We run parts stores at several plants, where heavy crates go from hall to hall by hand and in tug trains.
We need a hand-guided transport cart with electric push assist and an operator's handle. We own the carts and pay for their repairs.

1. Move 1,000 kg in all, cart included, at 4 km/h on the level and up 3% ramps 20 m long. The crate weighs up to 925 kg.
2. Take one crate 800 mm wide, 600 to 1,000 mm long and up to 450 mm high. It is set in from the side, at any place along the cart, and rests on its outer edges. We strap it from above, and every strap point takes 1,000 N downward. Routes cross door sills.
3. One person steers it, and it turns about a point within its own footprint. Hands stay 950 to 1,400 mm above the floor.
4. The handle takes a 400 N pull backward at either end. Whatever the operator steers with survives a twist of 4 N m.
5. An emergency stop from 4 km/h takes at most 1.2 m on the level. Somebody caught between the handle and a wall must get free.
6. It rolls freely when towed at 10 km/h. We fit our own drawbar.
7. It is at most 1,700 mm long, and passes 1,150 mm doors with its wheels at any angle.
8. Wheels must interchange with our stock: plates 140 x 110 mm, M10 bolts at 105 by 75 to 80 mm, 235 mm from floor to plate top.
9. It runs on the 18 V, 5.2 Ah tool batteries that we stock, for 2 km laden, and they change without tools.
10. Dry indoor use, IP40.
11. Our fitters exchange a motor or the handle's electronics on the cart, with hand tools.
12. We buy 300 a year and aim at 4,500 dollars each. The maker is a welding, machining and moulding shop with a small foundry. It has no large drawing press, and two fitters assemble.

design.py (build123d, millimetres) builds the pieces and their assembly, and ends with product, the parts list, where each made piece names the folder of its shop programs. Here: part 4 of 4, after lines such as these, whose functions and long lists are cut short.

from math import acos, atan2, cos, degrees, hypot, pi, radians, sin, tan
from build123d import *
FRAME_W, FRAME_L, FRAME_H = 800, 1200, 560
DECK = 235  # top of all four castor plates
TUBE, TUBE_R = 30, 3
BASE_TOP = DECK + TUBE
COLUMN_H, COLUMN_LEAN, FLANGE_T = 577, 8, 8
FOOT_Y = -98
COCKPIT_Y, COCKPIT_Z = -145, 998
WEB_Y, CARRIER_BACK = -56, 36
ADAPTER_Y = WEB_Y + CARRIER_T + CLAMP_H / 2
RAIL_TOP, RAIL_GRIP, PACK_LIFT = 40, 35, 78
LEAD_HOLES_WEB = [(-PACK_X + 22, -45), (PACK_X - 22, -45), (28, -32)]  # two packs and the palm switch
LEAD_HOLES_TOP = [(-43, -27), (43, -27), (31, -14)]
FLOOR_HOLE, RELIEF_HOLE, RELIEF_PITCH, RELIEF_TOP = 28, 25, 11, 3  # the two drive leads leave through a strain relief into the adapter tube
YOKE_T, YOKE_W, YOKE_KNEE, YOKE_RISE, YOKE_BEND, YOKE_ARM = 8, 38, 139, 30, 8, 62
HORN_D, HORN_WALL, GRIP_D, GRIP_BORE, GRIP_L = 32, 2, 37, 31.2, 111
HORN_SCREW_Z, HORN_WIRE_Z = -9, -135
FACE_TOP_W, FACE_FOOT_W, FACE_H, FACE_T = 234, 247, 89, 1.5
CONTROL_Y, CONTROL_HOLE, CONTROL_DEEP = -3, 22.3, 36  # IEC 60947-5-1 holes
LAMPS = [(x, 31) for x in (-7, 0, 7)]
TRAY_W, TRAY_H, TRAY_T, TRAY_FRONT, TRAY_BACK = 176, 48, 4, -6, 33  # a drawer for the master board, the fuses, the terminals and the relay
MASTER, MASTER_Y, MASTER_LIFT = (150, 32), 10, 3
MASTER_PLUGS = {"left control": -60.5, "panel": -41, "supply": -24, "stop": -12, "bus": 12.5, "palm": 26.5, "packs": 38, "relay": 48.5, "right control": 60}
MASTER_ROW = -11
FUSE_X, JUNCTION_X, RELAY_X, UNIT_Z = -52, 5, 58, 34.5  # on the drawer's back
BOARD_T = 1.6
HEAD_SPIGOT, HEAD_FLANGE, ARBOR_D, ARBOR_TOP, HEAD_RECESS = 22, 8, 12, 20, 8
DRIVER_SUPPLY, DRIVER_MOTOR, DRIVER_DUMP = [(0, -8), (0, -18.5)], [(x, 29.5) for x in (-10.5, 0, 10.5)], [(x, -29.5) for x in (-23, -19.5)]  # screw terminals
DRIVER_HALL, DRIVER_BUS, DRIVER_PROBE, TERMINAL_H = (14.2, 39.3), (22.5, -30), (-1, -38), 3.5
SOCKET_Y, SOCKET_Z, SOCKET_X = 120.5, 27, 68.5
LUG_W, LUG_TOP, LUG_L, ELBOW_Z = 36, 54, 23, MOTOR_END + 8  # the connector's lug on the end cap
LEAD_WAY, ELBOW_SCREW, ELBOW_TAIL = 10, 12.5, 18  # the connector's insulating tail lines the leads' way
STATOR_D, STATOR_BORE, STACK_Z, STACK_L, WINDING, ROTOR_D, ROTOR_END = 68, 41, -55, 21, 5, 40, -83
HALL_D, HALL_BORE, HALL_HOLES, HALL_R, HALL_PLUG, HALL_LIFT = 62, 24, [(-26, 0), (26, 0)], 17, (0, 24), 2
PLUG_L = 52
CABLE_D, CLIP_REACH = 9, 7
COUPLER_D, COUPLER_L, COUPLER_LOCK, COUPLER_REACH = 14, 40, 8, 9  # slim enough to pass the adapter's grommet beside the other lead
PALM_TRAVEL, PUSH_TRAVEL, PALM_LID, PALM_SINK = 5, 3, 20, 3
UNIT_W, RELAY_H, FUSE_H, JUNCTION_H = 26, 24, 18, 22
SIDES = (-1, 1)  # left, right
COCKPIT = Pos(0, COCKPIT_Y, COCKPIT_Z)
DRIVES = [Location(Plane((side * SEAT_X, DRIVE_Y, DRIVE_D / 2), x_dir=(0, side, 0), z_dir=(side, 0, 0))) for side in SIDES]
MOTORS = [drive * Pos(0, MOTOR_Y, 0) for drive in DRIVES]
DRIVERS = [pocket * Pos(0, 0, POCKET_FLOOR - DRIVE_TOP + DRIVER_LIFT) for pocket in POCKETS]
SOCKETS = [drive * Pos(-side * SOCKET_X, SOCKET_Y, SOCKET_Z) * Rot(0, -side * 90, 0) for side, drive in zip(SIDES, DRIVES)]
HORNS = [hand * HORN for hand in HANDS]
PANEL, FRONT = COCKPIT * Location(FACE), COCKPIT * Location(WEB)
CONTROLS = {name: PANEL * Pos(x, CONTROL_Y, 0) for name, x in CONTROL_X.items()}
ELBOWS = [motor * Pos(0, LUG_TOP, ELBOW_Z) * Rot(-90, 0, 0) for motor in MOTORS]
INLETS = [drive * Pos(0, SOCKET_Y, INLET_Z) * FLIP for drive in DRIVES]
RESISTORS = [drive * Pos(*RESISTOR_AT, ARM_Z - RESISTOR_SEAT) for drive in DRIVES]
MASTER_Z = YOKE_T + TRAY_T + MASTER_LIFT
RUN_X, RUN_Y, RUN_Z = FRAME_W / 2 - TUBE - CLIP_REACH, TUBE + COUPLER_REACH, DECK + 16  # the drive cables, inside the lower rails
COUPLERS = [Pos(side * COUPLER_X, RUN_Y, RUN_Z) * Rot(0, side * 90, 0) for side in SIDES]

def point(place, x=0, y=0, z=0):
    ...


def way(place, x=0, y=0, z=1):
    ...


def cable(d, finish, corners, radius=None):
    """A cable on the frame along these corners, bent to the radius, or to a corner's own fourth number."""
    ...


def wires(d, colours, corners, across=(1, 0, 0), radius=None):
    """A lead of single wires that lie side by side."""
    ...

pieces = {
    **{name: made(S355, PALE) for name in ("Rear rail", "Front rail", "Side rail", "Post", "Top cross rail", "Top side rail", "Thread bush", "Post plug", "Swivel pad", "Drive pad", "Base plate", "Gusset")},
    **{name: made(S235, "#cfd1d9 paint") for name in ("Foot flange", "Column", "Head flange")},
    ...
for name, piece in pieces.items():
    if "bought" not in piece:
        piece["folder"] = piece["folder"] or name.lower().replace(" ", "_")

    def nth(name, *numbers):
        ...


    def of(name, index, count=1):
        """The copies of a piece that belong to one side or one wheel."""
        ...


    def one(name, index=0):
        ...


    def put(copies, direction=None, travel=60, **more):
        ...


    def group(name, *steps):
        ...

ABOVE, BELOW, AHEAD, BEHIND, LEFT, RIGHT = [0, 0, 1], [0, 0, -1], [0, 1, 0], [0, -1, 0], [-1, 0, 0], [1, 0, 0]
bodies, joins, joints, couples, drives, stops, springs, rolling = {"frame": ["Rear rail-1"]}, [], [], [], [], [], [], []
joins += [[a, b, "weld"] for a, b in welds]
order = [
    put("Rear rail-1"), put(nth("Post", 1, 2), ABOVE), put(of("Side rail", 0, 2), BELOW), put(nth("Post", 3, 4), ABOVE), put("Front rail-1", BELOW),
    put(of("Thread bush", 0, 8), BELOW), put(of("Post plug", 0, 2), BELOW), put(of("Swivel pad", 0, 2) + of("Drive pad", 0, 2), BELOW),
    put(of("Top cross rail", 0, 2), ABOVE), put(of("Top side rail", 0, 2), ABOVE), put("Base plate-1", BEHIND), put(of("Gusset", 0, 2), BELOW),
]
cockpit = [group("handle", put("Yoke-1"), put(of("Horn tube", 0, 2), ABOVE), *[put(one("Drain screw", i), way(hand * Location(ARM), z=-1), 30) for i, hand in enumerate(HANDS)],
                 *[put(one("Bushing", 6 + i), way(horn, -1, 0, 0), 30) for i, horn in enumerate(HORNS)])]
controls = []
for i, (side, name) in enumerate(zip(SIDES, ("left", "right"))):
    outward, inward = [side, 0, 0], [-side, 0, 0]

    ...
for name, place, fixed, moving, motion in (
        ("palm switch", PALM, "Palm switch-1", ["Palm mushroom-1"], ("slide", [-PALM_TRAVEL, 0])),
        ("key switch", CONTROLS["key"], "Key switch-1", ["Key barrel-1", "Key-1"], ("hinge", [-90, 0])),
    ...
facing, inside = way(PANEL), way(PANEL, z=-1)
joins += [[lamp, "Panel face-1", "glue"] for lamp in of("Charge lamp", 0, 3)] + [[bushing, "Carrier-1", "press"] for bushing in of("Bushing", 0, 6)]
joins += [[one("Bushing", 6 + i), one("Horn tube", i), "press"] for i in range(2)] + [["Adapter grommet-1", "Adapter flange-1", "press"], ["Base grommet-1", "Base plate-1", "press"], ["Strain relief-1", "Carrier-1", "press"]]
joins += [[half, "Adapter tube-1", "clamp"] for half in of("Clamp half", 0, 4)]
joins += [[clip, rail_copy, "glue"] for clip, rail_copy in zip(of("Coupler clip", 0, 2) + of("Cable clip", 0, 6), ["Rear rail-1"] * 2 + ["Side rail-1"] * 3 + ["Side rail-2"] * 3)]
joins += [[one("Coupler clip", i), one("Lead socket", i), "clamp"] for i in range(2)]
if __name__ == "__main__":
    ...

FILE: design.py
    order += [
        group("column", put("Foot flange-1"), put("Column-1", ABOVE), put("Head flange-1", ABOVE)),
        group("adapter", put("Adapter flange-1"), put("Adapter tube-1", ABOVE), put("Adapter grommet-1", BELOW)),
        put("@column", ABOVE), put(of("Foot nut", 0, 4), BELOW), put(of("Foot bolt", 0, 4), ABOVE, 40), put("Base grommet-1", BELOW), put("@adapter", ABOVE), put(of("Adapter bolt", 0, 4), ABOVE),
        *cockpit,
        group("panel face", put("Panel face-1"), put(of("Charge lamp", 0, 3), inside)),
        group("panel", put("Panel housing-1"), put("@panel face", facing),
              *[put([copy, *bodies[name]], facing) for name, copy in (("key switch", "Key switch-1"), ("start button", "Start switch-1"), ("emergency stop", "Stop switch-1"), ("speed selector", "Selector switch-1"), ("horn button", "Horn switch-1"))],
              put(of("Ring nut", 0, 5), path=[way(PANEL, z=-33), [0, 0, -90]])),
        group("drawer", put("Board tray-1"), put(of("Master spacer", 0, 6), ABOVE), put("Master board-1", ABOVE), put(of("Master screw", 0, 6), ABOVE),
              put(["Fuse holder-1", "Junction block-1", "Power relay-1"], BEHIND), put(of("Fuse screw", 0, 2) + of("Ear screw", 0, 4), BEHIND), put("Drawer knob-1", AHEAD)),
        group("cockpit", put("Carrier-1"), put(nth("Bushing", 1, 2, 3), AHEAD, 100), put(nth("Bushing", 4, 5, 6), ABOVE), *[put([one("Shoe", i), *of("Shoe screw", i, 4)], BEHIND) for i in range(2)],
              put(["Palm switch-1", "Palm mushroom-1", *of("Palm screw", 0, 4)], BEHIND), put(of("Web screw", 0, 6), AHEAD, 100),
              put("@handle", ABOVE), put(of("Yoke screw", 0, 4), BELOW, 150), put("Strain relief-1", ABOVE),
              put("Panel chin-1", ABOVE), put(of("Chin screw", 0, 2), ABOVE), put("@panel", ABOVE, 220), put(of("Housing screw", 0, 4), BELOW, 150), *controls,
              put("@drawer", AHEAD), put(of("Tray screw", 0, 2), BELOW, 150), put(nth("Clamp half", 1, 3), AHEAD), put(nth("Clamp half", 2, 4), AHEAD), put(of("Clamp screw", 0, 4), AHEAD, 80)),
        # The cockpit comes wired. Its two leads are fed down the tube and the column, it is lowered after them, and its clamps are drawn tight.
        put("@cockpit", ABOVE, 160), put(of("Coupler clip", 0, 2), AHEAD), put(nth("Cable clip", 1, 2, 3), RIGHT), put(nth("Cable clip", 4, 5, 6), LEFT),
        *[put(one(piece, i), [-side, 0, 0]) for piece in ("Lead socket", "Lead plug") for i, side in enumerate(SIDES)], put(of("Plug", 0, 2), BEHIND),
        put(of("Pack", 0, 2), path=[[0, 0, RAIL_GRIP + 1], [0, -90, 0]]),
    ]

    # ------------------------------------------------------------ electrics
    # 36 V, 28 A peak: both packs in series at the junction block, 30 A fuse, power relay, then a 15 A fuse, a lead and an extension (2 x 2.5 mm2, CAN, RUN, TOW) to each drive board.
    # 36 V, 0.2 A: from the 2 A fuse through the key switch to the master board, whose 5 V and 3.3 V rails feed the angle sensors, lamps and horn. Its standby feed goes round the relay through 47 ohm.
    # Each drive board makes 12 V for its gates and 3.3 V for its processor and the Hall board; three half bridges give the motor 18 A peak by screw terminals, 1.5 mm2 wire and its 20 A plug.
    # Stop circuit: one contact of the emergency stop feeds the relay's coil, the second the RUN line, and the third lies in the tow loop. RUN also falls with the key, if the master's processor hangs,
    # and 1.4 s after the palm switch is pressed, which leaves the cart time to move off the operator. If the cart was backing, the 1.4 s count from standstill, but end 2 s after the press at the latest. Backward speed is capped at 1 km/h. Without RUN a drive's high sides are locked off by hardware.
    # It then brakes through its low sides with up to 300 N: 1,000 kg stop from 4 km/h in about 0.9 m, with 250 J to each brake resistor. At rest the standby feed keeps it awake, and hardware
    # keeps its motor shorted: 1,000 kg creep at 0.2 km/h on 4 %. With no supply at all it wakes on its motor's voltage at 3 km/h and brakes again. There is no holding brake: park on the level.
    # Towing: only with the key at 0 and the stop pulled out is the tow loop closed, and do the motors run free; a pressed stop, a tripped pack or a cut lead leave it open.
    # At 4 km/h and full thrust a motor needs 24 V, which empty packs still give. Towed at 10 km/h it makes 53 V at the crest, and the outer one in a 3 m bend 59 V at 7,200 rpm.
    # From 68 V (12.8 km/h) the brake resistor comes on by itself; the capacitors bear 80 V, and all else on that rail 80 or 100 V.
    # Braking under power returns up to 250 W a drive. With full, cold or hot packs the processor pulses the resistor until they take nothing; 4.7 ohm take 250 W from 34 V up, and below that it brakes less.
    # The housing's 4.8 kg of iron take the heat: 100 m downhill at 5 %, laden, warm the resistor's seat by 41 K. At 120 C in the resistor the processor slows the cart and shorts the motor instead; the thermal fuse is the last guard.
    # Start: both drives must report HOLD, and their rail must sag under a 2 ms pulse of the chopper; otherwise the tow loop is shorted or the relay welded, and the cart doesn't start.
    # Inputs of the master board: two channels from each angle sensor and from the palm switch, the panel's switches, each pack's thermistor and the packs' midpoint. No two of its plugs are alike.
    # The leads to the drawer are cut 80 longer than they run here, so that it comes out with them plugged in
    def in_cockpit(x, y, z):
        return point(COCKPIT, x, y, z)

    def to_master(plug, height=31, pole=0):
        """Down into a plug of the master board; pole: how far from its middle."""
        return [in_cockpit(MASTER_PLUGS[plug] + pole, MASTER_Y + MASTER_ROW, z) for z in (height, MASTER_Z + BOARD_T)]

    def to_unit(x, z, depth, out=-10):
        """Into a terminal on the face of a unit in the drawer, from the room before it."""
        return [in_cockpit(x, y, z) for y in (out, TRAY_BACK - TRAY_T - depth)]

    GREY, BLACK, RED = "#d4d6de plastic", "black rubber", "red plastic"
    PAIR, PHASES, cables = ("red", "black"), ("yellow", "green", "blue"), []
    lug, level = BOARD_T + TERMINAL_H + 1.5, YOKE_T + UNIT_Z  # of the drive board's ring lugs, and of the drawer's units
    for name, poles in {"key": (-8, -10, 10, -6), "start": (4, -6), "stop": (-5, -3, -1, 1, 3, 5), "selector": (6, -6), "horn": (8, -6)}.items():
        for k, (colour, pole) in enumerate(zip((RED, BLACK) * 3, poles)):
            from_switch = [point(CONTROLS[name], 3 * k - 1.5 * (len(poles) - 1), v, 8 - CONTROL_DEEP) for v in (-9, -22)]
            cables.append(cable(1.4, colour, [*from_switch, *to_master("stop" if name == "stop" else "panel", 30 - 1.5 * (k % 2), pole)]))
    for k, (x, y) in enumerate(LAMPS):
        cables += [cable(1.2, colour, [point(PANEL, x + u, y, -FACE_T - 5), point(PANEL, x + u, y, -20), *to_master("panel", 66, pole)]) for colour, u, pole in ((RED, -1, -4), (BLACK, 1, 2 * k - 2))]
    (web_x, web_z), (top_x, top_y) = LEAD_HOLES_WEB[2], LEAD_HOLES_TOP[2]
    cables += [
        *wires(1.4, ("white", "black", "red", "yellow"), [in_cockpit(web_x, WEB_Y, web_z), in_cockpit(web_x, top_y, web_z), in_cockpit(top_x, top_y, -12), in_cockpit(top_x, top_y, 31), *to_master("palm")]),
        cable(4, RED, [*to_unit(JUNCTION_X - 9, level + 3, JUNCTION_H, -7)[::-1], *to_unit(FUSE_X + 16, level + 3, FUSE_H, -7)]),
        cable(4, RED, [*to_unit(FUSE_X + 16, level - 2, FUSE_H, -12)[::-1], *to_unit(RELAY_X - 8, level - 2, RELAY_H, -12)]),
        cable(4, RED, [*to_unit(RELAY_X + 8, level - 6.5, RELAY_H, -12)[::-1], *to_unit(FUSE_X + 6, level - 6.5, FUSE_H, -12)]),
        cable(1.9, RED, [*to_unit(FUSE_X - 16, level + 9, FUSE_H, -1)[::-1], *to_master("supply", level + 9, -1.25)]),
        cable(1.9, BLACK, [*to_unit(JUNCTION_X, level + 9, JUNCTION_H, -1)[::-1], *to_master("supply", level + 9, 1.25)]),
        *wires(1.4, PAIR, [*to_unit(RELAY_X, level + 9, RELAY_H, -1)[::-1], *to_master("relay", level + 9, -1)], (0.6, -0.6, 0.5)),
        cable(1.4, RED, [*to_unit(RELAY_X + 8, level + 4, RELAY_H, -1)[::-1], *to_master("relay", level + 4, 2)]),  # standby, to the relay's load side
        cable(1.2, "white plastic", [*to_unit(JUNCTION_X + 9, level + 9, JUNCTION_H, -1)[::-1], *to_master("packs", level + 9, -2.5)]),  # the midpoint, through 10k at the block
    ]
    for i, (side, name) in enumerate(zip(SIDES, ("left", "right"))):
        (web_x, web_z), (top_x, top_y), x, tube_y = LEAD_HOLES_WEB[i], LEAD_HOLES_TOP[i], side * RELIEF_PITCH / 2, COCKPIT_Y + ADAPTER_Y
        meet, under, plug = BASE_TOP + FLANGE_T + (FOOT_Y - tube_y) / tan(radians(COLUMN_LEAN)), DECK - 6, point(SOCKETS[i], z=PLUG_L)
        from_shoe = [in_cockpit(web_x, WEB_Y, web_z), in_cockpit(web_x, top_y, web_z), in_cockpit(top_x, top_y, -18)]
        from_sensor = [point(HORNS[i], z=-HEAD_SPIGOT - BOARD_T), *[point(HORNS[i], u, 0, HORN_WIRE_Z) for u in (0, -28)], *[in_cockpit(side * u, 0, z) for u, z in ((137, YOKE_T + 0.9), (112, YOKE_T + 0.9), (104, 34))]]
        from_socket = lambda rise, along, end=24: [point(DRIVES[i], -side * u, SOCKET_Y + rise, SOCKET_Z + along) for u in (SOCKET_X - 8, end)]
        cables += [
            *wires(3.2, PAIR, [*from_shoe, in_cockpit(top_x, top_y, 26), *to_unit(JUNCTION_X + side * 7, level - 10, JUNCTION_H, -14)], (0.7 * side, -0.7, 0.7), 10),
            cable(1.2, "yellow plastic", [*[(u - side * 2.8, v, w) for u, v, w in from_shoe], in_cockpit(top_x - side * 2.8, top_y, 32), *to_master("packs", 32, 2.5 * i)]),
            *[cable(1, f"{colour} plastic", [*[(u, v + 1.1 * (k - 1.5), w) for u, v, w in from_sensor], *to_master(f"{name} control", 34, (2.5 * k - 3.75, 2 * k - 4)[i])], 6) for k, colour in enumerate(("red", "white", "grey", "black"))],
            cable(3.2, RED, [in_cockpit(x, ADAPTER_Y - 2, RELIEF_TOP), in_cockpit(x, ADAPTER_Y - 2, 22), *to_unit(FUSE_X - 10 + side * 5, level - 10, FUSE_H, -12)]),
            cable(3.2, BLACK, [in_cockpit(x - side * 2, ADAPTER_Y + 1, RELIEF_TOP), in_cockpit(x - side * 2, ADAPTER_Y + 1, level - 10), *to_unit(JUNCTION_X + side * 2, level - 10, JUNCTION_H, -4)]),
            cable(3, BLACK, [in_cockpit(x + side * 2, ADAPTER_Y + 1, RELIEF_TOP), in_cockpit(x + side * 2, ADAPTER_Y + 1, 33), *to_master("bus", 33)]),
            cable(CABLE_D, GREY, [in_cockpit(x, ADAPTER_Y, RELIEF_TOP), (x, tube_y, meet), (x, FOOT_Y + 6, under), (x, -20, under), (side * 60, RUN_Y, under), (side * 95, RUN_Y, under, 110), (side * 165, RUN_Y, RUN_Z, 110), point(COUPLERS[i], z=-COUPLER_L)]),
            cable(CABLE_D, GREY, [point(COUPLERS[i], z=COUPLER_L), (side * RUN_X, RUN_Y, RUN_Z, 60), (side * RUN_X, 740, RUN_Z, 120), (plug[0], plug[1] - 70, plug[2], 120), plug]),
            *[cable(3.2, colour, [*from_socket(0, along), point(DRIVERS[i], -side * 10, v, lug), point(DRIVERS[i], u, v, lug)]) for colour, along, (u, v) in zip((RED, BLACK), (-2, 2), DRIVER_SUPPLY)],
            cable(2.2, BLACK, [*from_socket(4, 0, 19), point(DRIVERS[i], *DRIVER_BUS, 20), point(DRIVERS[i], *DRIVER_BUS, BOARD_T + 4)], 6.6),
            *[cable(2.4, f"{colour} plastic", [point(INLETS[i], u / 4, 0, -5), point(INLETS[i], u / 4, 0, -8.5), point(DRIVERS[i], u, v + 4, lug), point(DRIVERS[i], u, v, lug)]) for colour, (u, v) in zip(PHASES, DRIVER_MOTOR)],
            cable(1, GREY, [point(INLETS[i], 0, -3.5, -5), point(INLETS[i], 0, -3.5, -11), point(DRIVERS[i], *DRIVER_HALL, 14), point(DRIVERS[i], *DRIVER_HALL, BOARD_T + 4)]),  # flat, six cores
            *[cable(1.9, RED, [point(RESISTORS[i], 0, rise, 0), point(RESISTORS[i], 0, rise, -7), point(DRIVERS[i], u, v - 12, lug + rise + 0.8), point(DRIVERS[i], u, v - 4, lug - 1)], 5.7) for rise, (u, v) in zip((0, -2), DRIVER_DUMP)],
            *[cable(1, "white plastic", [point(RESISTORS[i], u, 2.2, 0), *[point(DRIVERS[i], u, DRIVER_PROBE[1], w) for w in (10.2, BOARD_T + 4)]]) for u in (DRIVER_PROBE[0] - 0.55, DRIVER_PROBE[0] + 0.55)],
            *wires(2.4, PHASES, [point(ELBOWS[i], 0, -1.5, -ELBOW_TAIL), point(MOTORS[i], 0, 33, ELBOW_Z + 1.5), point(MOTORS[i], 0, 28, STACK_Z - STACK_L - WINDING)], (0, 1, 0)),
            cable(1, GREY, [point(ELBOWS[i], 0, 1, -ELBOW_TAIL), *[point(MOTORS[i], 0, y, ELBOW_Z + z) for y, z in ((34.5, -1), (32, 0.4), (HALL_PLUG[1] + 2, 0.4))]]),  # flat, six cores
        ]

    product = {
        "name": "Cart with towable push-assist drive kit, 1,000 kg",
        "yearly": 300,
        "pieces": pieces,
        "bodies": bodies,
        "joins": joins,
        "joints": joints,
        "stops": stops,
        "couples": couples,
        "springs": springs,
        "drives": drives,
        "rolls": {"along": AHEAD, "wheels": rolling},
        "tools": [{"on": "Side rail-1", "at": [0, FRAME_L / 2, DECK + TUBE], "payload_kg": 925}],
        "carries": [{"on": ["Side rail-1", "Side rail-2"], "newtons": 9100}],
        "cables": cables,
        "order": order,
        "show": [
            {"move": {"key switch": -90, "start button": -PUSH_TRAVEL}, "seconds": 0.5},
            {"move": {"start button": 0, "left control": -30, "right control": 30}, "seconds": 0.5},
            {"move": {"roll": 700}, "seconds": 1.8},
            {"move": {"left control": 30, "right control": -30}, "seconds": 0.4},
            {"move": {"roll": 500, "left swivel": 180, "right swivel": -180}, "seconds": 1.1},
            {"move": {"roll": 0}, "seconds": 1.9},
            {"move": {"left control": 0, "right control": 0, "palm switch": -PALM_TRAVEL}, "seconds": 0.5},
        ],
        "spec": {"grams": 74000, "volts": 36, "watts": 860, "ip": 40,
                 "loads": [{"on": "Horn tube-2", "newtons": 400, "way": BEHIND, "at": point(HORNS[1], z=-GRIP_L / 2)}, {"joint": "right control", "newton_metres": 4}]},
    }
